**Background**

A restaurant operator wants a delivery robot that carries orders from the kitchen to the tables and dirty dishes back. Staff load it and choose the tables on its screen. It then drives by itself among guests, chairs and waiters. The operator runs the fleet with its own technicians, who do the repairs in the restaurant. Build 1,500 a year.

**Goals**

- Carry three orders in one trip, 15 kg each, on three separate trays.
- Each tray is at least 360 mm wide and 440 mm long, measured through its middle, with 150 mm clear above it. All dishes stand between 300 and 1,000 mm above the floor.
- Drive at 1.2 m/s, and stop from that speed within 1 m on the level, also if power fails.
- Work a 12-hour shift on one charge, and recharge within 8 hours, by a lead or unattended at a dock that is developed alongside.
- Show a face and take orders on a 14-inch touch screen.
- See people, table edges and objects on the floor ahead.

**Constraints**

- It turns round on the spot in a 700 mm aisle.
- It is no taller than 1,550 mm, so that staff see over it, and weighs no more than 65 kg empty, so that two people can lift it into a van.
- It crosses 10 mm door sills, and climbs, descends and stops on ramps of 5 degrees, fully loaded.
- Floors are mopped. Drinks are spilled on it, and it is wiped down daily.
- One person can push it away with a flat battery.
- The battery can be changed with hand tools while the robot stands on its wheels. Drives and electronics can be changed without dismantling the upper structure.
- The maker machines, cuts, bends, welds and assembles. It has regular suppliers for castings, forgings, pressings, extrusions, plastic and rubber mouldings, printed parts, electronics and coatings.

The designer's answer:

### What the full robot asks of its tyres

The design comes to 57 kg. With 45 kg on the trays that is 102 kg, or 1,000 N.

- Level stop at 1.2 m/s²: 1.2² / (2 × 1.2) = 0.6 m, and 102 × 1.2 = 122 N.
- 5 degree ramp: 1,000 × sin 5° = 87 N.
- Starting uphill at 0.7 m/s²: 87 + 71 = 158 N, or 6.5 Nm a wheel at 82.5 mm radius, before castor drag.
- Stopping downhill: 87 + 122 = 209 N, or 8.6 Nm a wheel.

### Turning, gripping and standing up

| Choice | Option | At the brief's limits | Result |
|---|---|---|---|
| Drive axle | 150 mm ahead of the middle | the tail sweeps 2 × (279 + 150) = 858 mm | too wide for the aisle |
| | in the middle | the farthest corner is 296 mm out: a 592 mm circle | chosen |
| Tyre load | drive wheels on springs, castors on the frame | springs that give 359 N when laden leave only 200 N on the castors when empty | unsteady |
| | rocker with wheel and front castor | about 237 N on the tyres empty, 359 N laden | chosen |
| Tower | one mast behind the trays, at y 240 | 441 N × 0.248 m = 109 Nm at its root, always | needs a heavier section |
| | an upright on each side, at y 66 | 441 × 0.074 = 33 Nm, shared by two | chosen |

### A rocker that loads the tyre with the dishes

Each rocker swings on a 10 mm pin. The axle lies 100 mm behind it and the castor's swivel 88 mm ahead. The castor trails by 22, so it touches the floor 66 mm ahead of the pin. Laden, 160 N there gives the tyre 106 N. A spring of 29 N, 165 mm behind the pin, adds 48 N. With the motor's own weight the tyre carries about 180 N.

In a stop the body tips about these pins, so they should lie far forward; the tyres' share of the weight pulls them back. At this place the tyres keep over a third. Rubber buffers end the swing at 6 degrees each way, about 10 mm at the tyre.

The arm is milled from 50 × 32 aluminium bar. A cap clamps the motor's flatted shaft from below, so the wheel drops out through the floor plate.

### Direct drive, with room for the battery

A geared motor in line with each wheel would have to fit into the 90 mm between the rocker's arm and the battery's cage. A hub motor fits inside the 165 mm tyre. It is rated at 7 Nm, with 15 Nm peak, against 6.5 and 8.6 Nm for full starts and stops on ramps; the limits set there bring these down to 4.4 Nm. At 139 rpm it gives 1.2 m/s. The tyre's middle lies between the two ball bearings, a 6002 and a 6003.

The pack holds 25.2 V × 28 Ah = 706 Wh. At an estimated mean of 57 W it lasts 12.4 hours when new. At 6 A it charges in 28 / 6 = 4.7 hours plus the taper, through a socket or two brass strips at the back.

There is no friction brake. When the drives are cut, relays switch the motors to a rectifier and resistor. A latching button at the back opens that circuit for pushing.

### Three trays between two uprights

The trays stand 257 mm apart. Each upright is a 60 × 20 × 3 steel channel, bolted to an aluminium foot on the deck plate; a crossbar joins the tops. The laden robot tips sideways at about 139 Nm, so a push at 1.2 m height can't exceed 116 N. At the upper foot screws, z 268, each channel then sees 116 × 0.932 / 2 = 54 Nm on about 580 mm³ between the holes, or 93 MPa.

Steel standoffs carry the tray carriers through the liners, so no plastic is in the load path up to the carriers.

### Making 1,500 a year

| Pieces | Material | Process and what it asks |
|---|---|---|
| Floor and deck plates | S235, 6 mm | laser cut, tapped; flat |
| Rocker plates, axle caps | S235, 6 and 10 mm | laser cut, drilled, zinc plated |
| Uprights, crossbar, cover stay, carriers, bridges, brackets | S235, mostly 3 mm | laser cut and bent; holes near bends are drilled later |
| Battery doors | S235, 3 mm | laser cut; flat |
| Battery cages | DC01, 1.5 mm | laser cut and bent |
| Suspension arms | 6061-T6 | milled from bar |
| Pivot forks, feet | 6061-T6 | sawn from extrusion, machined |
| Posts | 6061-T6 | turned |
| Motor drums, covers | A356 | gravity die cast, turned all over |
| Motor shafts, pivot pins | C45 | turned, ground |
| Guide rods | 11SMnPb30 | turned |
| Springs | spring steel | coiled |
| Covers, liners | ABS; rear shell ABS V0 | injection moulded, 3 mm walls, draft |
| Trays, head | PC-ABS | injection moulded |
| Windows, lenses | PC | injection moulded |
| Rear panel | PC, 2 mm | cut flat, draped hot |
| Tyres; mats; aprons | NR; silicone; EPDM | moulded; moulded; die cut |
| Charging strips | brass | laser cut, nickel plated |
| Circuit boards | FR4 | etched, placed |

Long mouldings move against the steel. The liners are fixed at the middle tray and slide in slots of ±1.2 mm at the others.

### Seeing the floor and the table edge

A scanner in a slot at z 165 to 200 sees about 240 degrees. One depth camera looks down at the floor. Two more look up behind the visor for table edges. Bought units also include the computers, driver, display and castors.

### Drinks above, cables below

The joint in the deck has a gutter under it that drains outside the shells. The uprights pass through 8 mm kerbs with rubber aprons. The head's power and stop circuit rise inside the left upright, its data inside the right. A drawer plug mates as the head is lowered. Each motor's 7 mm cable leaves through its hollow shaft to a plug, with a slack loop for the swing.

### Assembly and repair

1. Floor plate, castor bridges, forks, rockers, posts, battery cages, deck plate.
2. Band, uprights, sill, liners, carriers, crossbar, rear panel, side covers, shoulder, head.
3. From the front: front shell, scanner, boards, cameras, deck cover, trays.
4. From below: motors, castors, bumper. From behind: battery and rear shell.

Repairs reverse steps 3 and 4 with the tower standing. Four screws free the rear shell and two the battery door.

### Check against the brief

The model that follows lacks the changes asked for here; all of them hold up its release.

- **Payload, 3 × 15 kg:** to be tested.
- **Trays:** met; 404 × 494 mm inside, at least 170 mm clear (top tray), dishes from 351 to 866 mm.
- **Speed 1.2 m/s:** met; even the full 7 Nm at 139 rpm takes 102 W of the motor's rated 200 W.
- **Stop within 1 m:** 0.6 m controlled, or 0.7 m on a wet floor, where the grip allows 108 / 102 = 1.06 m/s²; 0.6 to 0.9 m estimated without power. To be tested. With all three loads 100 mm forward, the stop without power brings the rear castors to the point of lifting. Each drive wheel needs a spring-applied brake with a hand release in place of the resistor, between (87 + 20) × 0.0825 / 2 = 4.4 Nm, to stop on ramps at 0.2 m/s², and 102 × 1.35 × 0.0825 / 2 = 5.7 Nm, where those castors lift. Its coils may cost the 12-hour shift, and its fit in the 14 mm between motor and arm is to be checked.
- **12 hours; 8-hour charge:** 12.4 and 4.7 hours plus taper on paper, without the brakes' coils; to be tested. Only 706 / 12 − 57 = 1.8 W is to spare on average, and ageing cells use that up even without the coils. So the pack must hold more; how much is to be worked out.
- **14-inch touch screen:** met.
- **Seeing obstacles:** to be tested. There is no dedicated sensor for a downward step, and the bumper feels nothing, so the technicians mark stairs on its map as closed, with 1 m to spare for its longest stop of 0.9 m. It also needs a sensor that sees steps from beyond its stopping distance, and a bumper that stops it on touch.
- **700 mm aisle:** met, 592 mm; a base that grows for its castors must still turn in it.
- **Height and mass:** met, 1,375 mm and 57 kg; the brakes, wider base and larger pack have 8 kg between them, and their mass is to be worked out.
- **10 mm sill:** missed from rest. The front castors would need 320 × 1.07 = 342 N, and dry tyres grip with 0.6 × 359 = 215 N. With a run-up, to be tested. Stopped at a sill, it backs off and takes one, but only once staff have looked behind it, where it can't see people, and confirmed that on its screen; if dishes then slide, it needs larger castors, and a larger base to hold them.
- **Ramps:** the torque suffices for climbing; stopping without power is missed. A full stop downhill, which tips like one at 209 / 102 = 2.0 m/s² on the level, would lift the rear castors when all three loads stand 100 mm forward: these lift at an estimated 1.35 m/s². With centred loads it takes nearly all the dry grip, 209 of 215 N. In the wet it needs some 3.5 m: the tyres then grip with 0.3 × 359 = 108 N against a pull of 87 N, which leaves 0.2 m/s². So the technicians mark ramps on its map as slow zones, which staff keep dry; the operator has yet to agree to that, and if it can't, the tyres need more load or a rubber that grips better in the wet. There the drive keeps to 0.3 m/s and 0.2 m/s², also when the stop button is pressed: it stops in 0.23 m and 1.5 s, before the button's timer cuts the drives at 1.8 s or later. From 0.4 m/s it would take 2 s. With 87 + 20 = 107 N, or 1.05 m/s² on the level, no castor lifts. Without power the laden robot creeps at about 0.3 m/s on 5 degrees, so it stays off ramps until it has those brakes.
- **Tight bends:** a 0.5 m bend at full speed gives 2.9 m/s², about where one side lifts. The drive therefore slows down first and keeps to 1 m/s² sideways, or 102 N, which the wet grip of 108 N also holds: it takes that bend at 0.7 m/s, as 0.7² / 0.5 = 1.
- **Leaning guests:** 116 N at 1.2 m tips it, and about (237 × 0.2 + 322 × 0.105) / 1.2 = 68 N when empty. The castors must stand further out, in a wider base, as the front ones leave only 7 mm of floor plate at the corner; how far, and the uprights' load, is to be worked out.
- **Mopping and spills:** to be tested.
- **Pushing by one person:** to be tested.
- **Service:** met for the battery, the motors and the boards in base and head. Missed for the speakers, the shoulder's lights, and the tray lights and cameras: the head must come off first, and for the tray lights and cameras also the shoulder and the side covers. These must unplug and come out from outside, through openings that keep spills out. Motors come out downward, so the robot must be raised. Of the base's covers, only band and sill need the tower off.

design.py (build123d, millimetres) builds the pieces and their assembly, and ends with product, the parts list, where each made piece names the folder of its shop programs. Part 1 of 4:

FILE: design.py
"""Restaurant delivery robot: three trays, a 14-inch face screen, two hub motors on rockers, and four castors.

The robot faces -y; the origin lies on the floor, midway between the drive wheels.
Covers are drawn about the robot's origin, so that they share one skin.
"""

from functools import cache
from math import asin, atan2, cos, degrees, pi, radians, sin, sqrt, tan

from build123d import *


# ---------------------------------------------------------------- all mouldings
WALL = 3
GAP = 0.3  # between neighbouring covers
FLOAT, END_GAP = 1.2, 1.5  # shrinkage and 20 K move a moulding 0.33% on steel: the travel each way in its slots, and the gap at its ends
GATE_T, GATE_LAP, COVER_GATE_W, NECK_GATE_W = 1.5, 2, 7, 4  # a gate under an edge lies in a recess, so that its stub stays below the edge
BOSS_D, BOSS_PILOT = 7, 2.8  # for 3.5 thread-forming screws
SMALL_BOSS_D, SMALL_PILOT = 6, 2.3  # for 2.9 thread-forming screws
WELL_D, WELL_WALL, WELL_HOLE = 8.5, 2, 4  # a sunk seat for a 3.5 screw's head
DECK_WELL_D = 12.5  # and for a flanged M4 in a slot
LENS_PLAY, LENS_RIM, LENS_RIM_T, LENS_POST = 0.1, 3, 1.2, 4  # windows are bonded from behind
SURROUND, SUNK = 4, 1  # camera windows and brow lights lie in a shallow recess
CLEAR = {3: 3.4, 4: 4.5, 5: 5.5, 6: 6.6}  # ISO 273 clearance holes
CLINCH_HOLE = 8.7  # for M6 self-clinching nuts and standoffs
DOWEL, DOWEL_L, SMALL_DOWEL, SMALL_DOWEL_L, DOWEL_PLAY = 6, 12, 4, 10, 0.1  # ISO 2338: tight in one piece, sliding in the other
FAN, FAN_T, FAN_HOLES, FAN_UP = 50, 10, 40, 9  # axial fans stand on a collar round a grille
VENT_D, VENT_SLOT, VENT_PITCH, VENT_SLOTS, COLLAR_T = 47, 3, 5.5, 8, 2

# ---------------------------------------------------------------- plan of the base; skins are (inset from it, height, radius)
WIDTH, LENGTH = 525, 558
PLAN_R, CORNER_R = 500, 170
SKIRT_Z, BUMPER_TOP, SLOT_Z, BAND_Z, DECK_TOP = 28, 60, 165, 200, 283
BUMPER_SKIN = [(0.4, SKIRT_Z - WALL, 3.4), (-0.5, BUMPER_TOP + 40)]
LID_HALF, LID_SEAM, LID_BACK, LID_R = 180, -92, 228, 90  # the deck cover lifts out of a sill that stays under the tower
GUTTER_W, GUTTER_Z, GUTTER_T, GUTTER_END, DRIP_Z = 9, 270, 2, 19, 275  # the sill's gutter under that joint, and the cover's drip lip
DRAIN_AT, DRAIN_D, SPOUT_L = (214, LID_SEAM - 4.5), 6, 6  # it drains through the band into the scanner's slot, outside the shells
BUMPER_END, BUMPER_END_TOP, BUMPER_FLANGE = -160, -190, 28
FRONT_SKIN = [(3.5, 0), (4.2, BUMPER_TOP, 200), (12, SLOT_Z, 5)]
PLATEAU_SKIN = [(9, SLOT_Z - 60), (14, BAND_Z, 9)]
REAR_SKIN = [(-1.4, 0), (9, BAND_Z, 14)]
BAND_SKIN = [(15, BAND_Z, 6), (13, DECK_TOP + 30)]
DECK_SKIN = [(12, BAND_Z), (13.5, DECK_TOP, 3.6)]
BAND_TOP = DECK_TOP - 4.3
SEAM_Y, SEAM_ANGLE = -134, 30  # the slanted seam between the white and the dark shell, at the skirt
SEAM_BEVEL_X, SEAM_BEVEL = 251, 16  # above the light, the dark shell's edge is bevelled down to this x, at this angle
SLOT_APEX, SLOT_ANGLE = -196, 29.5  # the slot's back wall leaves the lidar 240 degrees
LIDAR_Y, LIDAR_HEAD_D = -213, 42
VISOR_ANGLE, VISOR_Z, VISOR_HALF, VISOR_SLANT, VISOR_BROW = 36, 245, 80, 28, 270
EYE_ANGLE, EYE_Z, EYE_W, EYE_H = 26, 262, 82, 17  # depth camera windows in the visor
SCOOP_TOP_W, SCOOP_BOTTOM_W, SCOOP_H = 112, 86, 27  # the recess round each, seen from ahead
SLIT_Z, SLIT_W, SLIT_H = 233, 78, 12  # depth camera window in the band
DOCK_Z, DOCK_TOP_W, DOCK_BOTTOM_W, DOCK_H, DOCK_EYE_D = 141, 88, 64, 30, 14  # docking camera window
GLOW_Z, GLOW_H, GLOW_WIDE, GLOW_NARROW, GLOW_MARGIN = 48, 106, 42, 22, 4  # slanted base lights
SONAR_Z, SONAR_D = 88, 13
PORT_FLAT = 4.5  # depth of the flat at the back that takes switches, socket, camera and charging strips
SWITCH_AT, SWITCH_D, PANEL_D = (34, 152), 19, 16
SOCKET_AT, RELEASE_AT, REAR_EYE_AT = (-34, 152), (0, 152), (0, 120)  # the camera sees the dock from over the strips
TAIL_X, TAIL_SCREW_Z = 56, (46, 122)  # four screws from behind hold the rear shell
WING_DOWEL, RIM_DOWEL = (232, -123), (228, -28)  # each wing of the rear shell slides on to a dowel in the floor plate and one in the deck plate
WING_FOOT, WING_FOOT_ROOT = (226, -131, 240, -112), 9  # x0, y0, x1, y1 of the forked foot at its tip, and the width that joins the wall
FORK_MOUTH, FORK_LEAD_IN = 8, 5
STRIP_L, STRIP_W, STRIP_T, STRIP_STUDS, STRIP_Z = 100, 14, 3, 64, (70, 98)  # they stand prouder than the screws
STUD_L, SLEEVE_D, SLEEVE_HEAD_D, SLEEVE_HEAD = 12, 6, 9, 1  # a brass sleeve through the shell takes the nut's load and the current
LUG_D, LUG_T, LUG_L, LUG_BARREL, SPRING_WASHER = 7, 0.8, 14, 3.6, (7, 0.6)

# ---------------------------------------------------------------- tower
BAY = 210  # half the clear width between the liners
CEILING_Z = 1040
TOWER_INSET = 8
TOWER_SKIN = [(15, DECK_TOP - 20), (TOWER_INSET, 360, 400), (TOWER_INSET, 1085, 130), (66, 1230)]
NOSE_Y, NOSE_Z, NOSE_LEAN = -86, 390, 7.2  # the front edge of the side frames leans back from here
FRAME_FACET = [(-3, -10), (0, BAY), (22, 246, 16), (43, 256.5)]  # (set back, x, radius)
COVER_SEAM = [(-130, 542), (-45, 522, 150), (105, 470, 150), (300, 440)]  # (y, z) between upper and lower cover
PANE_EDGE, PANE_R, PANE_LAP, PANE_T, PANE_PLAY, PANE_FLAT = 121, 60, 10, 2, 0.4, 2.2
PANE_TOP = CEILING_Z + 12
TAB_Z, TAB_W, TAB_L = range(490, 971, 160), 12, 8  # the upper covers' tabs over the panel's edges
LINER_BEND, LINER_EDGE, LINER_ARCH = 124, 152, 62
SPINE_HALF, SPINE_TOP, SPINE_LAP = 56, 470, 8
HATCH_HALF, HATCH_Y, HATCH_TOP = 70, 246, 434
HATCH_RIBS, HATCH_RIB_PITCH, HATCH_RIB = 4, 22, (2, 0.8)
HATCH_SCREWS = [(x, z) for x in (-52, 52) for z in (375, 415)]  # the spine's bosses fit between the lower covers
COVER_SEAT = BAY + 7  # x at which the cover screws bear
UPPER_FRONT_Z, UPPER_REAR_Z, LOWER_FRONT_Z, LOWER_REAR_Z = (555, 685, 822, 1005), (523, 689, 921, 1005), (314, 497), (308, 430)
FRONT_SCREW_BACK, REAR_SCREW_Y = 28, 104
LINER_HOLE_D, LINER_HOLES = 5, [(REAR_SCREW_Y, 974), (REAR_SCREW_Y, 952), (REAR_SCREW_Y, 507), (33, 921), (3, 949), (4, 811), (-9, 700), (-44, 519)]  # (y, z)
CLUSTER_D, CLUSTER_Y, CLUSTER_Z, CLUSTER_ROW, CLUSTER_DROP = 10, 72, (466, 656), (60, 83, 100), 15  # a larger hole over three small ones
BAY_LIGHT_Z, BAY_LIGHT_BACK, BAY_LIGHT_L, BAY_LIGHT_W = (414, 758), 35, 74, 9
BAY_CAMERA_Y, BAY_CAMERA_UP, BAY_CAMERA_D = 22, 172, 8  # above each tray, in the liner at +x
TRAY_Z = (335, 592, 849)  # undersides
TRAY_W, TRAY_L, TRAY_Y, TRAY_END_R, TRAY_CORNER_R = 410, 500, -8, 900, 90
TRAY_FLOOR, TRAY_LIP, TRAY_RIM, TRAY_RIM_FROM, MAT_T, MAT_INSET = 11, 17, 23, -138, 2, 5
PIP_D, PIP_H, PIP_PITCH, PIP_COUNT = 5, 0.5, 24, (13, 17)
TRAY_RIB, TRAY_RIB_PITCH, TRAY_RIBS, TRAY_SPINE_X = 1.7, 42, 11, 70
COVER_GATE_Z = TRAY_Z[2] + TRAY_RIM / 2  # the top tray's carrier hides the upper cover's gate
TRAY_SCREWS, TRAY_HOLE = [(x, y) for x in (-188, 188) for y in (-147, 105)], 4.5  # M3, with play for shrinkage

# ---------------------------------------------------------------- shoulder, neck and head
SHOULDER_Y, SHOULDER_HALF, SHOULDER_FACET = 5, 114, 18  # front edge; the facets turn back by this angle
SHOULDER_LINE = [(-15, 1036), (62, 1102, 400), (150, 1159, 400), (300, 1212)]  # (y, z) along its top
SHOULDER_BACK = [(BAY, 154, 50), (158, 211, 125), (76, 237, 280)]  # its plan follows the rim of the side frames
SHOULDER_WELLS = [(-95, 26), (95, 26), (-110, 185), (110, 185)]
BROW_LIGHT, BROW_SURROUND = [(8, 1047, 1), (70, 1047, 3), (75, 1068, 2.5)], 2.5  # (along the facet, z, radius)
NECK_HALF, NECK_BACK, NECK_TOP = 102, 196, 1300
SHOULDER_PAD, PAD_DEPTH = (150, 60, 193, 92), 0.5  # x0, y0, x1, y1 of the shallow pad on each side
SHOULDER_PIT_AT, SHOULDER_PIT_D, SHOULDER_PIT = (180, 110), 5, 1  # a round pit behind each pad
CEILING_PANELS, PANEL_DROP = [(110, 15, 45), (55, 175, 211)], 4  # (width, y0, y1): two panels stand down from the ceiling
CHIN_HALF, CHIN_Y, CHIN_R, CHIN_TOP = 90, 38, 22, 1129
GRILLE_D, GRILLE_PITCH, GRILLE_COUNT, GRILLE_Z = 3, (6.5, 6.5), (25, 5), 1105
HEAD_AT, HEAD_LEAN = (0, 62, 1262), 20
HEAD_W, HEAD_H, HEAD_R, BEZEL_DEPTH, HEAD_DEPTH, HEAD_TAPER = 336, 240, 22, 17, 42, 28
GLASS_RIM, GLASS_T, LCD_W, LCD_H, LCD_T = 3, 2, 318, 190, 6  # 14-inch 16:9 panel
FACE_CAMERA_X, BROW_Y, MIC_X, MIC_PITCH = -62, 106, 50, 22
PINHOLE_D, PINHOLE_X, SIDE_PINHOLE = 3, -42, (30, -8)  # one beside the face camera, and one at this (y, z) in the bezel's left edge
BEZEL_SCREWS = [(x, y) for x in (-140, 140) for y in (-BROW_Y, BROW_Y)]
FACE_OPEN, LOOP_Z = 120, -14  # the face is held so far off to be plugged in; the slack of its leads lies in loops behind the display
HEAD_SCREWS = [(x, y) for x in (-32, 32) for y in (-22, 22)]
HEAD_WAY, HEAD_WAY_D = (0, 8), 38  # lets the bracket's grommet pass
STOP_AT = (-110, 35)
HEAD_FAN_AT, HEAD_INLET_AT = (-108, -22), (108, -22)
ANDROID_AT, ANDROID_HOLES, ANTENNA_AT = (88, 0), (64, 110), (-80, -60)
SPEAKER_X, SPEAKER_Y, SPEAKER_EARS, SPEAKER_EAR_Z = 36, 53, 56, CHIN_TOP - 15

# ---------------------------------------------------------------- chassis
BASE_T, BASE_BEND_R, SHEET_T, BEND_R = 6, 8, 3, 3
FLOOR_TOP, FLOOR_INSET, FLOOR_HALF = SKIRT_Z + BASE_T, 8, 239  # the rear shell slides off past the floor plate's sides
DECK_PLATE_TOP, DECK_PLATE_INSET = BAND_Z - WALL, 28
DECK_PLATE_Z = DECK_PLATE_TOP - BASE_T
POST_D, POST_TAP = 20, 14
POSTS = [(100, -88), (205, 112)]
SHELL_SCREWS = [(82, -122)]  # band and front shell to the deck plate
LID_SPACERS, SILL_SPACERS, SPACER_L, SPACER_FLATS, SPACER_PAD_D = [(160, -72), (100, 205)], [(205, 4), (196, 150)], 70, 8, 12  # they hold the band too
SPACERS = LID_SPACERS + SILL_SPACERS
BUMPER_SCREWS = [(55, -257), (201, -187)]
CABLE_WAYS, CABLE_WAY_D = [(105, 20), (105, 150), (108, 70)], 30
SHELL_PLUG_AT, SHELL_PLUG_Z = (135, 190), (165, 212)  # all that the rear shell carries is unplugged here
SHELL_CLIP_Y, SHELL_CLIP_Z = (-15, 45, 95), 165  # the side lights' leads follow its wall, outboard of the wheels
FOOT_WINDOW = (138, 22, 216, 122)  # x0, y0, x1, y1 in the band
REAR_OPENING = (440, 228, 120)  # width, back edge, radius; it is open to the front
TAIL_W, TAIL_TOP, TAIL_TOE, TAIL_FOOT_Y = 20, 130, 236, (243, 256)
UPRIGHT_X, UPRIGHT_Y, UPRIGHT_W, UPRIGHT_T = BAY + WALL, 66, 60, 20  # a channel, open outward, in which the cables rise
UPRIGHT_Z, UPRIGHT_BOLTS = (206, 1061), 32
FOOT_W, FOOT_REACH, FOOT_BASE, FOOT_LEG, FOOT_TOP, FOOT_BOLT_Z, FOOT_TAP = 76, 60, 14, 25, 277, (216, 268), 16
FOOT_WAY_Z, FOOT_WAY_D = sum(FOOT_BOLT_Z) / 2, 20  # the cables enter the channel through foot and web
CLIP_Z = (500, 980)  # cable clips in the uprights
RISER_AT, RISER_D = (226, 14), 14  # leads to the lights and cameras in the liners pass the sill here
KERB_H, KERB_T, KERB_PLAY = 8, 1.5, 0.6  # a kerb round each opening in the sill keeps spills out of the band
APRON_T, APRON_LAP, APRON_GRIP = 2, 3.5, 0.3  # a rubber apron on the kerb hugs the upright, and sheds what runs down it
HOOD_PLAY = 1  # the liner's foot steps out over both
TOE_SCREWS, HEEL_SCREWS = ([(x, UPRIGHT_Y + end * y) for end in (-1, 1)] for x, y in ((163, 27), (201, 8)))  # from above, and from below
FOOT_DOWELS = [(177, UPRIGHT_Y + end * 27) for end in (-1, 1)]
CARRIER_Y, CARRIER_REACH, CARRIER_BOLT_UP, CARRIER_LUG = (-172, 120), 34, 35, 46
CARRIER_DOWEL_UP, CARRIER_DOWELS = 12, 36
CROSSBAR_TOP, CROSSBAR_Y, CROSSBAR_BOLT_Z, CROSSBAR_LIP, CROSSBAR_LIP_HALF, RELIEF = 1069, (41, 112), 1052, 24, 194, 4
STAY_Y, STAY_Z, STAY_H, STAY_HALF, STAY_TABS = 232, 1066, 66, 28, (46, 86)  # a stay from the crossbar holds the upper covers where they meet
STAY_BOLTS, STAY_SCREWS, STAY_FLOAT = [(55, 1051), (77, 1051)], [(14, 28), (14, 56)], 2  # (x, z) in the crossbar's lip; (x, height) of the slots in its flange
CEILING_SCREWS = [(x, y) for x in (-165, 165) for y in (60, 100)]
NECK_BRACKET_W, NECK_BRACKET_Y, NECK_FOOT_Y, NECK_BRACKET_TOP = 90, 92, 50, 36
NECK_SCREWS, DRIVER_WAY = [(x, y) for y in (60, 76) for x in (-30, 30)], 12  # driven from below, through the ceiling
HEAD_PLUG, HEAD_PLUG_EARS, HEAD_PLUG_Z, HEAD_SOCKET_Z = (60, 20), 72, 1103, 1054  # a drawer plug mates as the head is lowered
BATTERY, BATTERY_PLAY, BATTERY_PLUG_Z, BATTERY_PLUG_X = (76, 244, 135), 1, 166, 16  # on edge; it slides out backward between the castors
RAIL, RAIL_X = (12, 240, 8), 25
PAD, PAD_SQUEEZED = (60, 10, 30), 7  # foam on the front door; the rear door's screws push the battery into it
CAGE_X, CAGE_Y, CAGE_MIDDLE = BATTERY[0] / 2 + BATTERY_PLAY, (BATTERY[1] + PAD_SQUEEZED) / 2, 8
BATTERY_Y = CAGE_MIDDLE + PAD_SQUEEZED / 2
DOOR, DOOR_Z, DOOR_SCREWS, DOOR_SCREW_Z = (126, 50), 130, 104, 140
CAGE_T, CAGE_FOOT, CAGE_LIP, CAGE_HALF = 1.5, 23, 22, 70
CAGE_SCREWS = [(54, y) for y in (-55, 55)]
DRIVER_AT, DRIVER, DRIVER_HOLES = (0, 62), (130, 97, 31), (142, 50)  # on the deck plate, which takes its heat
DRIVER_WINDOW, DIMPLE_AT = (160, 103), (0, -18)  # in the band
SENSOR_W, SENSOR_FRONT_Y, SENSOR_TOE, SENSOR_SCREWS, DOCK_HOLES = 56, -244, -267, [(-16, -259), (16, -259)], 34
LIDAR, LIDAR_HOLES, LIDAR_DROP = (44, 24), (58, 28), SLOT_Z + 1.5  # it hangs through the band's floor, and lifts out upward
FAN_AT, INLET_AT = (-115, -185), (115, -185)  # both open into the scanner's slot
COMPUTER_AT, COMPUTER_HOLES = (0, -130), (130, 80)
CONTROL_AT, CONTROL_BOARD = (-58, -38), (100, 70)
POWER_AT, POWER_BOARD = (0, 165), (150, 100)
BRAKE_AT, BRAKE_BOARD = (82, -40), (140, 84)
BOARD_T, BOARD_EDGE, BOARD_HOLE, BOARD_Z = 1.6, 5, 3.2, BAND_Z + WALL + 9
LIGHT_BOARD, LIGHT_POSTS = (56, 12), 48
CAMERA, CAMERA_PITCH, CAMERA_EARS, CAMERA_EAR_AT = (64, 18, 16), 26, 76, (10, -8)  # depth camera on its wedge; the ears' (y, z) from its lenses
PILLAR_BORE, PILLAR_BOSS = 6, 13  # they stand on hollow pillars of the band, so that the deck cover carries no lead
SLIT_LENS, EYE_LENS = (8.5, 238), (10, 255)  # (behind the skin, z): one sees the floor from 150 ahead, two a table's edge down to 340

# ---------------------------------------------------------------- running gear
# Each side is a rocker with the hub motor behind its pivot and a front castor ahead of it, so the robot stands on two pivots and two
# rear castors. In a stop the tower would tip about the pivots, so they lie as far ahead as leaves the tyres over a third of the weight.
TRACK, TYRE_D, TYRE_W, TREADS = 400, 165, 42, 30
AXLE_Z = TYRE_D / 2
WHEEL_NOTCH, AXLE_NOTCH = (171, 92), (126, 27)  # wheel, shaft and cap come out downward
MOTOR_PLUG_AT, MOTOR_PLUG_D, MOTOR_PLUG_L = (75, 10), 14, 50
CASTOR_X, CASTOR_Y, CASTOR_H, CASTOR_D, CASTOR_W, CASTOR_TRAIL, CASTOR_HOLES, CASTOR_WAY = 105, (-188, 178), 84, 63, 24, 22, 46, 114
CASTOR_SWAY = 6  # the front castors move so far fore and aft with their rockers
CASTOR_OVERRUN = 4  # and so much further aft while the upper buffers give
BRIDGE_W, BRIDGE_SPAN, BRIDGE_L, BRIDGE_SCREWS = 66, 120, 174, (156, 40)
ROLLER_Y, ROLLER_Z, ROLLER_D, ROLLER_W, ROLLER_HOLES = -232, 18, 12, 28, 48  # it passes over a 10 mm sill
ARM_X, ARM_W, ARM_BAR, ARM_ENDS, ARM_STEP_Y, ARM_TAIL_H = 146, 32, 50, (-218, 82), 32, 23
ROCKER_PLATE_W, ROCKER_SCREWS = 60, 36
PIVOT_Y, PIVOT_Z, PIVOT_D, PIVOT_PLAY, SWING = -100, 110, 10, 0.05, 6  # at this height thrust and braking hardly change the tyre's load
BUSH_D, BUSH_PRESS, BUSH_L, BUSH_FLANGE, BUSH_FLANGE_T, BUSH_CHAMFER, END_FLOAT = 12, 0.04, 12, 18, 1, 1, 0.2
FORK, FORK_BASE, FORK_CROWN, FORK_SCREWS, FORK_TAP, PIN_FLOAT = 50, 34, 12, 32, 16, 0.5
CAP_T, CAP_L, CAP_SCREWS, CAP_GAP = 10, 50, (18, 34), 0.5  # the gap lets the cap squeeze the shaft's flats
ROD_Y, ROD_D, ROD_GUIDE_D, ROD_SLOT = 65, 10, 16, (12, 25)  # the slot clears the rod also with a buffer squeezed
BUFFER_D, BUFFER_BORE, BUFFER_H = 18, 9.6, 25
SPRING_D, SPRING_WIRE, SPRING_COILS, SPRING_FREE = 25, 2, 12, 113  # 6 to 52 N on the tail: it moves load from the castor to the tyre
# Hub motor, along its axis from the tyre's middle, + outward
DRUM_D, DRUM_BORE, DRUM_LIP_D, DRUM_MOUTH, DRUM_FLOOR, DRUM_HUB_D, DRUM_HUB_END = 134, 120, 140, -21, 19, 42, 32
COVER_T, COVER_SPIGOT, COVER_SPIGOT_BORE, COVER_HUB_D, COVER_HUB_END, COVER_PCD, COVER_SCREWS = 3, 6, 110, 44, -36.5, 127, 6
O_RING, GROOVE_Z, GROOVE_W, GROOVE_D = (117, 1.5), -19, 2, 117.6  # squeezed by 20%
OUTER_BEARING, INNER_BEARING, SEAL = (15, 32, 9), (17, 35, 10), (17, 30, 5)  # 6002, 6003, lip seal
INNER_BEARING_Z, BEARING_PRESS, SEAL_PRESS = -19, 0.02, 0.2  # the outer rings turn under the load, so their seats are N7
BEARING_PLAY, SEAL_LIP = 0.02, 0.4  # the inner rings stand still under it, and slide on by hand
ENCODER_RING, ENCODER_SEAT, ENCODER_BOARD, ENCODER_KEY, ENCODER_PLAY = (56, 44, 1.5), 1, (63, 38), 4, 0.06  # both lie in a pilot; a tab clocks the board
STACK, STATOR_D, STATOR_BORE, STATOR_SLOTS, MAGNETS, AIR_GAP = 22, 107, 20, 27, 30, 0.6
SHAFT_END, SHAFT_D, SHAFT_FLATS, SHAFT_BORE, SHAFT_COLLAR = -71, 16, 12, 8, 22
KEY_W, KEY_L, KEY_DEPTH, HUB_KEYWAY = 6, 18, 3.5, 2.8  # DIN 6885 A
MOTOR_LEAD_D, PHASE_D, SIGNAL_D = 7, 2.1, 2.4  # three cores of 1 mm2, and seven for the encoder

# ---------------------------------------------------------------- keyed sockets on the boards, from each board's middle
POWER_PLUGS = {"battery": (60, 28), "driver": (-60, 28), "socket": (64, 2), "strips": (64, -22), "switch": (-64, 2), "stop": (-64, -22), "computer": (38, -42), "control": (17, -42),
               "brake": (-12, -42), "head": (-38, -42)}
CONTROL_PLUGS = {"supply": (0, 28), "can": (-21, 28), "battery": (-34, 28), "brow": (26, 28), "bay right": (44, 12), "bay left": (-44, 12), "base right": (44, -10), "base left": (-44, -10), "host": (0, -28)}
BRAKE_PLUGS = {"driver left": (-22, 31), "driver right": (22, 31), "motor left": (-22, -31), "motor right": (22, -31), "release": (52, -24.2),
               "interlock": (-51, -35), "coils": (-63, -26), "enable": (-51, 36)}
PLUG_H = 10


# ================================================================ drawing aids
def both(points):
    """The points and their mirror images across x = 0."""
    return [(side * x, y) for x, y in points for side in (-1, 1)]


def grid(across, along, at=(0, 0)):
    """The four corners of a hole pattern."""
    return [(at[0] + i * across / 2, at[1] + k * along / 2) for i in (-1, 1) for k in (-1, 1)]


def runs(corners, inset=0, closed=True):
    """The lines and tangent arcs round corners (u, v, radius), moved inset to their left: (start, end, centre, degrees)."""
    points, turns = [Vector(c[0], c[1]) for c in corners], []
    for k, point in enumerate(points):
        come = (point - points[k - 1]).normalized() if closed or k else (points[1] - point).normalized()
        go = (points[(k + 1) % len(points)] - point).normalized() if closed or k < len(points) - 1 else come
        angle = atan2(come.cross(go).Z, come.dot(go))
        left, hand = Vector(-come.Y, come.X), 1 if angle > 0 else -1
        point += (left + Vector(-go.Y, go.X)) * (inset / (1 + come.dot(go)))
        radius = max(corners[k][2] - hand * inset, 0.4) if len(corners[k]) > 2 else 0
        reach = radius * tan(abs(angle) / 2)
        turns.append((point - come * reach, point + go * reach, point - come * reach + left * hand * radius, degrees(angle)))
    found = []
    for k, (start, end, centre, angle) in enumerate(turns):
        if (end - start).length > 1e-5:
            found.append((start, end, centre, angle))
        if (closed or k < len(turns) - 1) and ((after := turns[(k + 1) % len(turns)][0]) - end).length > 1e-5:
            found.append((end, after, None, 0))
    return found


def edge(run, place=lambda point: point):
    start, end, centre, angle = run
    if centre is None:
        return Edge.make_line(place(start), place(end))
    return Edge.make_three_point_arc(place(start), place(centre + (start - centre).rotate(Axis.Z, angle / 2)), place(end))


def outline(corners, inset=0):
    """The face inside corners (u, v, radius), which run counter-clockwise."""
    return Face(Wire([edge(run) for run in runs(corners, inset)]))


def strip(corners, thickness):
    """The section of a bent sheet, along its middle line through corners (u, v, radius)."""
    left, right = (runs(corners, side * thickness / 2, closed=False) for side in (1, -1))
    return Face(Wire([*map(edge, right), Edge.make_line(right[-1][1], left[-1][1]), *map(edge, left[::-1]), Edge.make_line(left[0][0], right[0][0])]))


def prism(corners, plane, start, end, inset=0):
    """That face on a plane, drawn out along its normal from start to end."""
    return Solid.extrude(plane.offset(start) * outline(corners, inset), plane.z_dir * (end - start))


def body(corners, skin, wall=0, plane=Plane.XY):
    """A skin (inset, height, radius) swept round an outline and closed at both ends; with wall, the room inside it."""
    side = runs([(-1000, skin[0][1]), *((-s[0], *s[1:]) for s in skin), (-1000, skin[-1][1])], wall, closed=False)[1:-1]
    faces = [Pos(0, 0, end.Y) * outline(corners, -end.X) for end in (side[0][0], side[-1][1])]
    for start, end, centre, angle in runs(corners):
        way = (end - start).normalized().rotate(Axis.Z, -angle / 2)
        for run in side:
            line = edge(run, lambda p: start + Vector(way.Y, -way.X) * p.X + Vector(0, 0, p.Y))
            faces.append(Face.extrude(line, end - start) if centre is None else Face.revolve(line, abs(angle), Axis(centre, (0, 0, angle))))
    return plane * Solid(Shell(faces)).fix()


def rectangle(x0, y0, x1, y1, radius=None):
    return [(x, y, radius) if radius else (x, y) for x, y in ((x0, y0), (x1, y0), (x1, y1), (x0, y1))]


def slot(length, width):
    return rectangle(-length / 2, -width / 2, length / 2, width / 2, width / 2)


def block(x=(-400, 400), y=(-400, 400), z=(-100, 1500)):
    return Solid.make_box(x[1] - x[0], y[1] - y[0], z[1] - z[0], Plane((x[0], y[0], z[0])))


def peg(at, way, diameter, length, draft=0):
    """A round peg that starts at a point with this diameter and widens by draft degrees a side."""
    plane = Plane(at, z_dir=way)
    if not draft:
        return Solid.make_cylinder(diameter / 2, length, plane)
    return Solid.make_cone(diameter / 2, diameter / 2 + length * tan(radians(draft)), length, plane)


def turned(profile):
    """A half section (radius, z) turned about z."""
    return Solid.revolve(Plane.XZ * outline(profile), 360, Axis.Z)


UP, DOWN, RIGHT, LEFT, AHEAD, BACK = (0, 0, 1), (0, 0, -1), (1, 0, 0), (-1, 0, 0), (0, -1, 0), (0, 1, 0)
SIDE = Plane.YZ  # (y, z), drawn out along +x
FRONT = Plane.XZ  # (x, z), drawn out toward the front


# ================================================================ the skin
def three_arc_plan():
    """Corner points of the base's plan, and the centre of its corner arc."""
    side, end, reach = Vector(WIDTH / 2 - PLAN_R, 0), Vector(0, LENGTH / 2 - PLAN_R), PLAN_R - CORNER_R
    chord = end - side
    centre = (side + end) / 2 + Vector(-chord.Y, chord.X).normalized() * sqrt(reach**2 - chord.length**2 / 4)
    a, b = asin(centre.Y / reach), asin(centre.X / reach)
    tip = centre + Vector(CORNER_R / cos((pi / 2 - a - b) / 2), 0).rotate(Axis.Z, degrees(pi / 2 + a - b) / 2)
    half = [(side.X + PLAN_R / cos(a), 0, PLAN_R), (tip.X, tip.Y, CORNER_R), (0, end.Y + PLAN_R / cos(b), PLAN_R), (-tip.X, tip.Y, CORNER_R)]
    return half + [(-x, -y, r) for x, y, r in half], centre


PLAN, CORNER = three_arc_plan()
SLOT_END = SLOT_APEX + 300 * tan(radians(SLOT_ANGLE))
SLOT_WALL = [(0, SLOT_APEX, 80), (300, SLOT_END, 30), (300, 120, 30), (-300, 120, 30), (-300, SLOT_END, 30)]
REAR_LEAN = degrees(atan2(REAR_SKIN[1][0] - REAR_SKIN[0][0], BAND_Z))
PORT = Plane((0, LENGTH / 2 - REAR_SKIN[0][0] - PORT_FLAT, 0), x_dir=LEFT, z_dir=(0, cos(radians(REAR_LEAN)), sin(radians(REAR_LEAN))))
HEAD = Plane(HEAD_AT, x_dir=RIGHT, z_dir=(0, -cos(radians(HEAD_LEAN)), sin(radians(HEAD_LEAN))))  # z comes out of the face
STAY = Plane((0, STAY_Y, STAY_Z), x_dir=RIGHT, z_dir=Vector(AHEAD).rotate(Axis.X, -NOSE_LEAN))  # the back of the stay's flange
FACET = Plane((SHOULDER_HALF, SHOULDER_Y, 0), x_dir=Vector(RIGHT).rotate(Axis.Z, SHOULDER_FACET), z_dir=Vector(AHEAD).rotate(Axis.Z, SHOULDER_FACET))


def seam_y(z):
    return SEAM_Y + (z - SKIRT_Z) * tan(radians(SEAM_ANGLE))


def nose_y(z):
    return NOSE_Y + max(z - NOSE_Z, 0) * tan(radians(NOSE_LEAN))


def corner_plane(side, angle):
    """An upright plane through the centre of a front corner, which looks out at this angle from straight ahead."""
    return Plane((side * CORNER.X, -CORNER.Y, 0), x_dir=Vector(RIGHT).rotate(Axis.Z, side * angle), z_dir=Vector(AHEAD).rotate(Axis.Z, side * angle))


def shifted(corners, du, dv):
    return [(c[0] + du, c[1] + dv, *c[2:]) for c in corners]


FRAME = [(10, DECK_TOP - 75, 46), (350, DECK_TOP - 75, 46), (350, 1200, 46), (137, 1142, 500), (nose_y(1074), 1074, 110),
         (NOSE_Y, NOSE_Z, 250), (NOSE_Y + 4, 312, 60)]  # side view of a side frame
GLOW = [(seam_y(GLOW_Z) + GLOW_MARGIN, GLOW_Z, 5), (seam_y(GLOW_Z) + GLOW_MARGIN + GLOW_WIDE, GLOW_Z, 14),
        (seam_y(GLOW_Z + GLOW_H) + GLOW_MARGIN + GLOW_NARROW, GLOW_Z + GLOW_H, 4), (seam_y(GLOW_Z + GLOW_H) + GLOW_MARGIN, GLOW_Z + GLOW_H, 8)]
SONAR_Y = seam_y(SONAR_Z) + GLOW_MARGIN + (GLOW_WIDE + GLOW_NARROW) / 4 + 1
DOCK = [(-DOCK_BOTTOM_W / 2, DOCK_Z - DOCK_H / 2, 9), (DOCK_BOTTOM_W / 2, DOCK_Z - DOCK_H / 2, 9), (DOCK_TOP_W / 2, DOCK_Z + DOCK_H / 2, 3), (-DOCK_TOP_W / 2, DOCK_Z + DOCK_H / 2, 3)]
EYE = shifted(slot(EYE_W * cos(radians(EYE_ANGLE)), EYE_H), 0, EYE_Z)
EYE_X = CORNER.X + (CORNER_R - DECK_SKIN[1][0] - 5) * sin(radians(EYE_ANGLE))
SCOOP = [(-SCOOP_BOTTOM_W / 2, EYE_Z - SCOOP_H / 2, 8), (SCOOP_BOTTOM_W / 2, EYE_Z - SCOOP_H / 2, 8), (SCOOP_TOP_W / 2, EYE_Z + SCOOP_H / 2, 3), (-SCOOP_TOP_W / 2, EYE_Z + SCOOP_H / 2, 3)]
BROW = [(SHOULDER_HALF + u * cos(radians(SHOULDER_FACET)), z, radius) for u, z, radius in BROW_LIGHT]
SLIT = shifted(slot(SLIT_W, SLIT_H), 0, SLIT_Z)
UPPER_SCREWS = [(nose_y(z) + FRONT_SCREW_BACK, z) for z in UPPER_FRONT_Z] + [(REAR_SCREW_Y, z) for z in UPPER_REAR_Z]
LOWER_SCREWS = [(nose_y(z) + FRONT_SCREW_BACK + 16 * (z < NOSE_Z), z) for z in LOWER_FRONT_Z] + [(REAR_SCREW_Y, z) for z in LOWER_REAR_Z]
BAY_LIGHTS = [Plane((BAY, nose_y(z) + BAY_LIGHT_BACK, z), x_dir=Vector(UP).rotate(Axis.X, -NOSE_LEAN), z_dir=RIGHT) for z in BAY_LIGHT_Z]


@cache
def front_body(wall):
    plateau = body(PLAN, PLATEAU_SKIN, wall) & body(SLOT_WALL, [(-4, SLOT_Z - 70), (4, BAND_Z + 30)], wall)
    return body(PLAN, FRONT_SKIN, wall) + plateau


@cache
def rear_body(wall):
    return body(PLAN, REAR_SKIN, wall) - prism(rectangle(-200, -50, 200, 300), PORT, -wall, 50)


@cache
def band_body(wall):
    return body(PLAN, BAND_SKIN, wall)


@cache
def deck_body(wall):
    return body(PLAN, DECK_SKIN, wall)


@cache
def bumper_body(wall):
    return body(PLAN, BUMPER_SKIN, wall)


@cache
def tower_body(wall):
    return body(PLAN, TOWER_SKIN, wall)


@cache
def frame_body(wall):
    """The side frame's outline, with the facet that turns its edge outward."""
    return body(FRAME, FRAME_FACET, wall, SIDE)


@cache
def cover_room(wall):
    return tower_body(wall) & (frame_body(wall) + block(x=(-20, BAY + GAP)))


def ahead_of_seam(shift=0):
    return prism([(-400, -50), (seam_y(-50) + shift, -50), (seam_y(300) + shift, 300), (-400, 300)], SIDE, -400, 400)


def bumper_reach():
    slant = (BUMPER_END - BUMPER_END_TOP) / (BUMPER_TOP - SKIRT_Z)
    return prism([(-400, 0), (BUMPER_END + slant * SKIRT_Z, 0), (BUMPER_END_TOP, BUMPER_TOP, 14), (-400, BUMPER_TOP)], SIDE, -400, 400)


@cache
def visor_zone(gap):
    """All that belongs to deck cover and sill: the top, the brow, and the two cheeks with the cameras' windows."""
    top = VISOR_HALF + 60 * tan(radians(VISOR_SLANT))
    cheek = [(-VISOR_HALF, VISOR_Z, 12), (VISOR_HALF, VISOR_Z, 12), (top, VISOR_Z + 60), (-top, VISOR_Z + 60)]
    cheeks = [prism(cheek, corner_plane(side, VISOR_ANGLE), 90, 400, -gap) for side in (-1, 1)]
    return block(z=(BAND_TOP + GAP - gap, 400)).fuse(block((-110, 110), (-400, -200), (VISOR_BROW - gap, 300)), *cheeks).clean()


def below_cover_seam(shift):
    """The lower cover's share of the tower, with draft on the seam."""
    corners = [(-130, 100, 20), (300, 100, 20), *((*c[:2], c[2] if len(c) > 2 else 20) for c in COVER_SEAM[::-1])]
    return body(corners, [(-2.5 - shift, -10), (0.5 - shift, 270)], 0, SIDE)


def pane_opening():
    tabs = [body(rectangle(PANE_EDGE - 20, z - TAB_W / 2, PANE_EDGE + TAB_L, z + TAB_W / 2, 3), [(-2.5, -10), (0.5, 270)], 0, SIDE) for z in TAB_Z]
    return body(rectangle(PANE_EDGE, 300, 450, CEILING_Z, PANE_R), [(2.5, -10), (-0.5, 270)], 0, SIDE) - tabs


def shoulder_plan(wall):
    back = SHOULDER_Y + (BAY - SHOULDER_HALF) * tan(radians(SHOULDER_FACET))
    half = [(SHOULDER_HALF, SHOULDER_Y, 14), (BAY, back, 9), *SHOULDER_BACK]
    return body(half + [(-x, y, r) for x, y, r in half[::-1]], [(0, CEILING_Z - 30), (2.5, 1260)], wall)


def under_shoulder(wall):
    return prism([(SHOULDER_LINE[0][0], 900), (SHOULDER_LINE[-1][0], 900), *SHOULDER_LINE[::-1]], SIDE, -300, 300, wall)


@cache
def shoulder_body(wall):
    """The block between the side frames, with its sloping top and a rounded edge."""
    with BuildPart() as top:
        add(shoulder_plan(wall))
        add(under_shoulder(wall), mode=Mode.INTERSECT)
        crown = top.faces().filter_by(lambda f: f.normal_at().Z > 0.7)
        fillet([e for e in crown.edges() if sum(e in f.edges() for f in crown) == 1], 4 - wall)
    return top.part


def shoulder_zone():
    """What the shoulder keeps of that block: its front down to the ceiling, the rest down to the side frames."""
    cut = CROSSBAR_Y[0] - 2
    low = prism([(-30, CEILING_Z), (cut - 1, CEILING_Z), (cut, CROSSBAR_TOP + 4), (136, 1128), (170, 1300), (-30, 1300)], SIDE, -300, 300)
    rim = frame_body(-GAP).moved(Pos(0, 0, END_GAP)) & block(x=(0, 300))
    return low + (block(y=(130, 330), z=(1100, 1300)) - rim - rim.mirror(SIDE))


@cache
def neck_body(wall):
    column = body(rectangle(-NECK_HALF, 10, NECK_HALF, NECK_BACK, 62), [(-2, 1040), (26, NECK_TOP, 24)], wall)
    column -= prism(rectangle(-200, -300, 200, 200), HEAD, -HEAD_DEPTH - wall, 100)
    return column + body(rectangle(-CHIN_HALF, CHIN_Y, CHIN_HALF, 130, CHIN_R), [(-3, 1045), (3, CHIN_TOP, 5)], wall)


HEAD_PLAN = rectangle(-HEAD_W / 2, -HEAD_H / 2, HEAD_W / 2, HEAD_H / 2, HEAD_R)


@cache
def bezel_body(wall):
    return body(HEAD_PLAN, [(-0.4, -BEZEL_DEPTH - 20), (0.4, 0, 1.5)], wall)


@cache
def head_back_body(wall):
    plan = rectangle(-HEAD_W / 2 + HEAD_TAPER, -HEAD_H / 2 + HEAD_TAPER, HEAD_W / 2 - HEAD_TAPER, HEAD_H / 2 - HEAD_TAPER, 6)
    return body(plan, [(0, -HEAD_DEPTH, 8), (0.4 - HEAD_TAPER, -BEZEL_DEPTH - 4, 8), (-0.4 - HEAD_TAPER, 0)], wall)


def tray_plan(inset=0):
    side, big, small, centre = TRAY_W / 2 - inset, TRAY_END_R - inset, TRAY_CORNER_R - inset, TRAY_L / 2 - TRAY_END_R
    a = asin((side - small) / (big - small))
    corner = centre + (big - small) * cos(a) + small * tan((pi / 2 - a) / 2)
    half = [(side, corner, small), (0, centre + big / cos(a), big), (-side, corner, small)]
    return shifted(half + [(-x, -y, r) for x, y, r in half], 0, TRAY_Y)


def well(seat, way, length, grow=0, diameter=WELL_D):
    """The room for a screw's head and its driver, from the seat outward; grown by a wall, the cup round it."""
    return peg(Vector(seat) - Vector(way) * grow, way, diameter + 2 * grow, length + grow, 1)


def radial_slots(points, z0, z1):
    """Slots for M4 that point at the robot's middle: they centre a moulding, and let it grow and shrink."""
    return [prism(slot(CLEAR[4] + 2 * FLOAT, CLEAR[4]), Plane((x, y, 0), x_dir=(x, y, 0), z_dir=UP), z0, z1) for x, y in points]


def pilot(at, way, diameter, length):
    """The cored hole for a thread-forming screw."""
    return peg(at, way, diameter + 0.1, length, -0.55)


def gate_recess(at, way, pull, width):
    """The recess in an edge for a gate at this point, whose runner leaves that way."""
    return body(rectangle(-2 * WALL, -width / 2, 2 * WALL, width / 2, 1), [(-2 * GAP, -3 * GATE_T), (-GAP, 0)], 0, Plane(at, x_dir=way, z_dir=pull))


def window_way(skin, corners, recess=None):
    """The opening for a camera window that looks ahead, with the recess round it."""
    return (prism(corners, FRONT, 200, 400) - skin(WALL + 1)) + (prism(recess or corners, FRONT, 200, 400, 0 if recess else -SURROUND) - skin(SUNK))


def eye_ways():
    return [window_way(deck_body, shifted(EYE, side * EYE_X, 0), shifted(SCOOP, side * EYE_X, 0)) for side in (-1, 1)]


def vent(at, z):
    """The slots of a round grille through a wall whose inside lies at z."""
    rows = [(k - (VENT_SLOTS - 1) / 2) * VENT_PITCH for k in range(VENT_SLOTS)]
    return [prism(shifted(slot(round(sqrt(VENT_D**2 - 4 * y**2)) - 3, VENT_SLOT), at[0], at[1] + y), Plane.XY, z - WALL - 1, z + 1) for y in rows]


def collar(at, z, bore, height):
    """A pipe that stands on z, with draft inside and out."""
    top = (*at, z + height)
    return peg(top, DOWN, bore + 2 * COLLAR_T, height + 1, 1) - peg(top, DOWN, bore, height + 1, -1)


def foot_windows(z0, z1):
    x0, y0, x1, y1 = FOOT_WINDOW
    return [prism(rectangle(a, y0, b, y1, 5), Plane.XY, z0, z1) for a, b in ((x0, x1), (-x1, -x0))]


def round_the_uprights(skin):
    """A skin round the sill's opening for each upright, which begins at the bay's face so that the standoffs pass."""
    half = UPRIGHT_W / 2 + KERB_PLAY
    right = body(rectangle(BAY - KERB_PLAY, UPRIGHT_Y - half, UPRIGHT_X + UPRIGHT_T + KERB_PLAY, UPRIGHT_Y + half, 1), skin)
    return [right.mirror(SIDE), right]


def hood(wall=0):
    """The room for kerb and apron in the liner's foot; grown by a wall, the hood over them."""
    reach = APRON_LAP + HOOD_PLAY + wall
    side_view = rectangle(UPRIGHT_Y - UPRIGHT_W / 2 - reach, DECK_TOP - 20, UPRIGHT_Y + UPRIGHT_W / 2 + reach, DECK_TOP + KERB_H + APRON_T + END_GAP + wall, 1 + wall)
    return body(side_view, [(0, BAY - reach), (-1, BAY + WALL)], 0, SIDE)


def depth_camera_places():
    """The depth cameras' lenses, which look along their own -y and downward: two upside down behind the visor, one behind the slit."""
    out = CORNER_R - DECK_SKIN[1][0] - EYE_LENS[0]
    cheeks = [Pos(side * CORNER.X, -CORNER.Y, EYE_LENS[1]) * Rot(0, 0, side * EYE_ANGLE) * Pos(0, -out, 0) * Rot(0, 180, 0) for side in (-1, 1)]
    return [*cheeks, Pos(0, BAND_SKIN[0][0] - LENGTH / 2 + SLIT_LENS[0], SLIT_LENS[1])]


def camera_ears():
    return [(place * Pos(side * CAMERA_EARS / 2, *CAMERA_EAR_AT)).position for place in depth_camera_places() for side in (-1, 1)]


def camera_pillars(wall=0, bottom=BAND_Z - 1):
    """The hollow under each ear's boss; grown by a wall, its pillar."""
    return [peg((p.X, p.Y, p.Z - PILLAR_BOSS + wall), DOWN, PILLAR_BORE + 2 * wall, p.Z - PILLAR_BOSS + wall - bottom, 1) for p in camera_ears()]


def board_holes(size, at=(0, 0)):
    """One in each corner, and on a long board one in the middle of each long edge."""
    across, along = size[0] - 2 * BOARD_EDGE, size[1] - 2 * BOARD_EDGE
    return grid(across, along, at) + grid(0, along, at)[:2] * (across > 100)


def band_bosses():
    boards = [*board_holes(CONTROL_BOARD, CONTROL_AT), *board_holes(POWER_BOARD, POWER_AT), *board_holes(BRAKE_BOARD, BRAKE_AT)]
    return [*grid(*COMPUTER_HOLES, COMPUTER_AT), *grid(*LIDAR_HOLES, (0, LIDAR_Y)), *boards]


def fan_screws(at):
    return grid(FAN_HOLES, FAN_HOLES, at)


def speaker_ears():
    return [(side * SPEAKER_X + end * SPEAKER_EARS / 2, SPEAKER_Y) for side in (-1, 1) for end in (-1, 1)]


# ================================================================ covers of the base
def make_front_shell():
    with BuildPart() as shell:
        add(front_body(0))
        add(front_body(WALL), mode=Mode.SUBTRACT)
        add(ahead_of_seam(-GAP), mode=Mode.INTERSECT)
        add(block(z=(-10, SKIRT_Z)), mode=Mode.SUBTRACT)
        add(window_way(front_body, DOCK), mode=Mode.SUBTRACT)
        with BuildSketch(Plane.XY.offset(SLOT_Z - 10)):
            with Locations(both(SHELL_SCREWS + SPACERS[:1])):
                Circle(CLEAR[5] / 2)
            add([outline(rectangle(x - 7, y - 7, x + 7, 0, 7)) for x, y in both(POSTS[:1])])  # it slides off past the posts' screw heads
        extrude(amount=60, mode=Mode.SUBTRACT)
    return shell.part


def tail_screws():
    return [(side * TAIL_X, z) for side in (-1, 1) for z in TAIL_SCREW_Z]


def port_holes():
    """(x, height, diameter) on the flat at the back."""
    studs = [(side * STRIP_STUDS / 2, z, SLEEVE_D + 0.6) for side in (-1, 1) for z in STRIP_Z]
    return [*((*at, SWITCH_D + 0.5) for at in (SWITCH_AT, RELEASE_AT)), *((*at, PANEL_D + 0.5) for at in (SOCKET_AT, REAR_EYE_AT)), *studs, *((*at, CLEAR[4] + 0.3) for at in tail_screws())]


def wing_feet(top):
    """The feet; drawn further up, the room over them."""
    x0, y0, x1, y1 = WING_FOOT
    plan = [(x0, y0, 1), (WIDTH / 2, y0, 1), (WIDTH / 2, y0 + WING_FOOT_ROOT, 1), (x1, y0 + WING_FOOT_ROOT, 2), (x1, y1, 3), (x0, y1, 3)]
    foot = prism(plan, Plane.XY, FLOOR_TOP + GAP, top) & rear_body(1)
    return [foot.mirror(SIDE), foot]

def fork_slot(x, y, z):
    """A slot for a dowel, which opens forward with a wide mouth."""
    r, throat = (SMALL_DOWEL + GAP) / 2, SMALL_DOWEL / 2
    half = [(FORK_MOUTH / 2, -20), (FORK_MOUTH / 2, -throat - FORK_LEAD_IN), (r, -throat), (r, r + END_GAP, r)]
    return prism(shifted(half + [(-c[0], *c[1:]) for c in half[::-1]], x, y), Plane.XY, z - 1, z + WALL + 1)


def make_rear_shell():
    """Its top rim slides in between deck plate and band; a fork in that rim and one in a foot hold each wing's front edge to the chassis."""
    width, back, radius = REAR_OPENING
    seam = Plane((SEAM_BEVEL_X, SEAM_Y, SKIRT_Z), x_dir=RIGHT, z_dir=Vector(UP).rotate(Axis.X, -SEAM_ANGLE))
    bevel = prism([(0, 0), (20, 0), (20, 20 / tan(radians(SEAM_BEVEL)))], seam, 0, 250)
    with BuildPart() as shell:
        add(rear_body(0))
        add(rear_body(WALL), mode=Mode.SUBTRACT)
        add(wing_feet(FLOOR_TOP + GAP + WALL))
        add([ahead_of_seam(), block(z=(-10, SKIRT_Z)), block(z=(BAND_Z - GAP, BAND_Z + 10))], mode=Mode.SUBTRACT)
        add([prism(GLOW, SIDE, -300, 300), bevel, bevel.mirror(SIDE)], mode=Mode.SUBTRACT)
        add(prism(rectangle(-width / 2, -300, width / 2, back, radius), Plane.XY, DECK_PLATE_TOP - 1, BAND_Z + 10), mode=Mode.SUBTRACT)
        add([*(fork_slot(*at, FLOOR_TOP) for at in both([WING_DOWEL])), *(fork_slot(*at, DECK_PLATE_TOP) for at in both([RIM_DOWEL]))], mode=Mode.SUBTRACT)
        for x, z, diameter in port_holes():
            add(peg((PORT * Pos(x, z, -WALL / 2)).position - Vector(0, 5, 0), BACK, diameter, 10), mode=Mode.SUBTRACT)
    return shell.part


def make_bumper():
    with BuildPart() as bumper:
        add(bumper_body(0))
        add(bumper_body(WALL), mode=Mode.SUBTRACT)
        add(bumper_reach(), mode=Mode.INTERSECT)
        with BuildSketch():
            add(outline(PLAN, BUMPER_FLANGE))
            with Locations(castor_centres()[:2]):
                SlotOverall(CASTOR_WAY + 2 * CASTOR_SWAY, CASTOR_WAY, rotation=90)
        extrude(amount=FLOOR_TOP, mode=Mode.SUBTRACT)
        with Locations([(x, y, SKIRT_Z) for x, y in both(BUMPER_SCREWS)]):
            Hole(CLEAR[4] / 2, 10)
    return bumper.part


GUTTER_UNDER = GUTTER_Z - GUTTER_T
STANDPIPE_D = DRAIN_D + 2 * COLLAR_T + 1.5


def make_band():
    floor = BAND_Z + WALL
    ears = [(p.X, p.Y, p.Z - 1) for p in camera_ears()]
    with BuildPart() as band:
        add(band_body(0))
        add(band_body(WALL), mode=Mode.SUBTRACT)
        add([visor_zone(GAP), window_way(band_body, SLIT)], mode=Mode.SUBTRACT)
        add([collar(FAN_AT, floor, VENT_D + 1, FAN_UP), *(collar(at, floor, STANDPIPE_D, GUTTER_UNDER - 2 - floor) for at in both([DRAIN_AT]))])
        tops = [*ears, *((x, y, BOARD_Z) for x, y in band_bosses()), *((x, y, floor + FAN_UP) for x, y in fan_screws(FAN_AT))]
        add([peg(top, DOWN, SMALL_BOSS_D, top[2] - floor + 1, 0.6) for top in tops])
        add(camera_pillars(COLLAR_T, floor - 1))
        add([*camera_pillars(), *(pilot(top, DOWN, SMALL_PILOT, BOARD_Z - floor + 0.5) for top in tops)], mode=Mode.SUBTRACT)
        add([peg((x, y, DECK_PLATE_TOP), UP, SPACER_PAD_D, WALL + 1, 2) for x, y in both(SPACERS[1:])])
        add(peg((*DIMPLE_AT, DECK_PLATE_TOP), UP, SPACER_PAD_D + 2 * WALL, WALL + 1, 2))  # a dimple props the floor's middle on the deck plate
        add(peg((*DIMPLE_AT, BAND_Z), UP, SPACER_PAD_D, WALL, 2), mode=Mode.SUBTRACT)
        add([*foot_windows(BAND_Z - 10, floor + 1), *vent(FAN_AT, floor), *vent(INLET_AT, floor), *radial_slots(both(SHELL_SCREWS + SPACERS), DECK_PLATE_Z, floor)], mode=Mode.SUBTRACT)
        with BuildSketch(Plane.XY.offset(floor)):
            with Locations(DRIVER_AT):
                RectangleRounded(*DRIVER_WINDOW, 6)
        extrude(amount=-WALL, mode=Mode.SUBTRACT)
        for points, diameter in ((both([*CABLE_WAYS, SHELL_PLUG_AT]), CABLE_WAY_D), (both(POSTS[:1]), 14), ([(0, LIDAR_Y)], LIDAR_HEAD_D + 0.6), (both([DRAIN_AT]), STANDPIPE_D - 3)):
            with Locations([(x, y, floor) for x, y in points]):
                Hole(diameter / 2, 10)
    return band.part


def deck_wells(spacers, grow=0):
    return [well((x, y, BAND_Z + WALL + SPACER_L + WELL_WALL), UP, 7 if grow else 20, grow, DECK_WELL_D) for x, y in both(spacers)]


LID_SIDE = [(320, -320, 30), (320, LID_SEAM, 30), (LID_HALF, LID_SEAM, 6), (LID_HALF, LID_BACK, LID_R)]
LID = LID_SIDE + [(-x, y, r) for x, y, r in LID_SIDE[::-1]]  # the deck cover's share of the deck: all the front, and a tongue between the side frames


def lid_zone(inset=0, z=(BAND_Z, 400)):
    return prism(LID, Plane.XY, *z, inset)


def along_the_joint(outer, inner, short, bottom, top=DECK_TOP - WALL):
    """A strip between two insets from the deck cover's edge, which ends short of the robot's sides and narrows downward."""
    draft = (top - bottom) * tan(radians(1))
    around = body(LID, [(outer + draft, bottom), (outer, top)]) & body(PLAN, [(short + draft, bottom), (short, top)])
    return around - body(LID, [(inner - draft, bottom), (inner, top)])


def gutter(wall=0):
    """The room in the gutter; grown by a wall, the gutter itself."""
    return along_the_joint(-GAP - wall, GUTTER_W + wall, GUTTER_END + GUTTER_T - wall, GUTTER_Z - wall)


def make_deck_cover():
    with BuildPart() as deck:
        add(deck_body(0))
        add(deck_body(WALL), mode=Mode.SUBTRACT)
        add(visor_zone(0), mode=Mode.INTERSECT)
        add(lid_zone(), mode=Mode.INTERSECT)
        add(along_the_joint(1, 1 + GUTTER_T, GUTTER_END + GUTTER_T + 1, DRIP_Z))
        add(eye_ways(), mode=Mode.SUBTRACT)
        add(deck_wells(LID_SPACERS, WELL_WALL))
        add(deck_wells(LID_SPACERS), mode=Mode.SUBTRACT)
        add(radial_slots(both(LID_SPACERS), GUTTER_Z, DECK_TOP), mode=Mode.SUBTRACT)
    return deck.part


def make_deck_sill():
    drains = [(x, y, GUTTER_UNDER - SPOUT_L) for x, y in both([DRAIN_AT])]
    with BuildPart() as sill:
        add(deck_body(0))
        add(deck_body(WALL), mode=Mode.SUBTRACT)
        add([block(z=(100, BAND_TOP + GAP)), lid_zone(-GAP)], mode=Mode.SUBTRACT)
        add([gutter(GUTTER_T) - gutter(), *(peg(at, UP, DRAIN_D + 2 * COLLAR_T, SPOUT_L + 1, 1) for at in drains)])
        add([*deck_wells(SILL_SPACERS, WELL_WALL), *(peg((x, y, DECK_TOP - 1), UP, RISER_D + 2 * COLLAR_T, KERB_H + 1, -1) for x, y in both([RISER_AT]))])
        add(round_the_uprights([(-KERB_T - 0.2, DECK_TOP - 1), (-KERB_T, DECK_TOP + KERB_H)]))
        add(round_the_uprights([(-0.2, DECK_TOP - WALL), (0, DECK_TOP + KERB_H)]), mode=Mode.SUBTRACT)
        add([*deck_wells(SILL_SPACERS), *(peg(at, UP, DRAIN_D, SPOUT_L + GUTTER_T, 0.6) for at in drains)], mode=Mode.SUBTRACT)
        add([peg((x, y, DECK_TOP - WALL), UP, RISER_D, WALL + KERB_H, 0.6) for x, y in both([RISER_AT])], mode=Mode.SUBTRACT)
        add(radial_slots(both(SILL_SPACERS), GUTTER_Z, DECK_TOP), mode=Mode.SUBTRACT)
    return sill.part


def apron_corners():
    outer, inner = UPRIGHT_W / 2 + APRON_LAP, UPRIGHT_W / 2 - APRON_GRIP
    half = [(APRON_GRIP, inner, BEND_R + SHEET_T), (UPRIGHT_T, inner, 1), (UPRIGHT_T, outer, 1), (-WALL - APRON_LAP, outer, 3)]
    return half + [(x, -y, r) for x, y, r in half[::-1]]


def make_upright_apron():
    """A U of rubber sheet about the upright's web, which stands on x = 0."""
    with BuildPart() as apron:
        with BuildSketch():
            add(outline(apron_corners()))
        extrude(amount=APRON_T)
    return apron.part


# ================================================================ covers of the tower; the left ones are mirror images
def side_cover(screws, cuts):
    seat = COVER_SEAT + WELL_WALL
    with BuildPart() as cover:
        add(tower_body(0))
        add(frame_body(0), mode=Mode.INTERSECT)
        add(cover_room(WALL), mode=Mode.SUBTRACT)
        for cut in cuts:
            add(cut, mode=Mode.SUBTRACT)
        for y, z in screws:
            add(peg((seat, y, z), RIGHT, BOSS_D, 50, 0.6) & cover_room(WALL / 2))
        add([pilot((seat, y, z), RIGHT, BOSS_PILOT, 50) & cover_room(WALL + 0.5) for y, z in screws], mode=Mode.SUBTRACT)
    return cover.part


COVER_GATE = (BAY + GAP + GATE_T, nose_y(COVER_GATE_Z) + GATE_LAP + 1, COVER_GATE_Z)


@cache
def make_upper_cover_right():
    with BuildPart() as cover:
        add(side_cover(UPPER_SCREWS, [below_cover_seam(GAP), pane_opening(), block(x=(-50, GAP / 2)), gate_recess(COVER_GATE, STAY.z_dir, RIGHT, COVER_GATE_W)]))
        add([STAY * peg((*at, 0), DOWN, BOSS_D, 50, 0.6) & tower_body(WALL / 2) for at in STAY_SCREWS])
        add([STAY * pilot((*at, 0), DOWN, BOSS_PILOT, 50) & tower_body(WALL + 0.5) for at in STAY_SCREWS], mode=Mode.SUBTRACT)
    return cover.part


def make_upper_cover_left():
    return mirror(make_upper_cover_right(), SIDE)


@cache
def make_lower_cover_right():
    return side_cover(LOWER_SCREWS, [block() - below_cover_seam(0), block(z=(0, DECK_TOP + END_GAP)), block(x=(-50, SPINE_HALF))])


def make_lower_cover_left():
    return mirror(make_lower_cover_right(), SIDE)


PANE_INSET = TOWER_INSET + WALL + PANE_PLAY
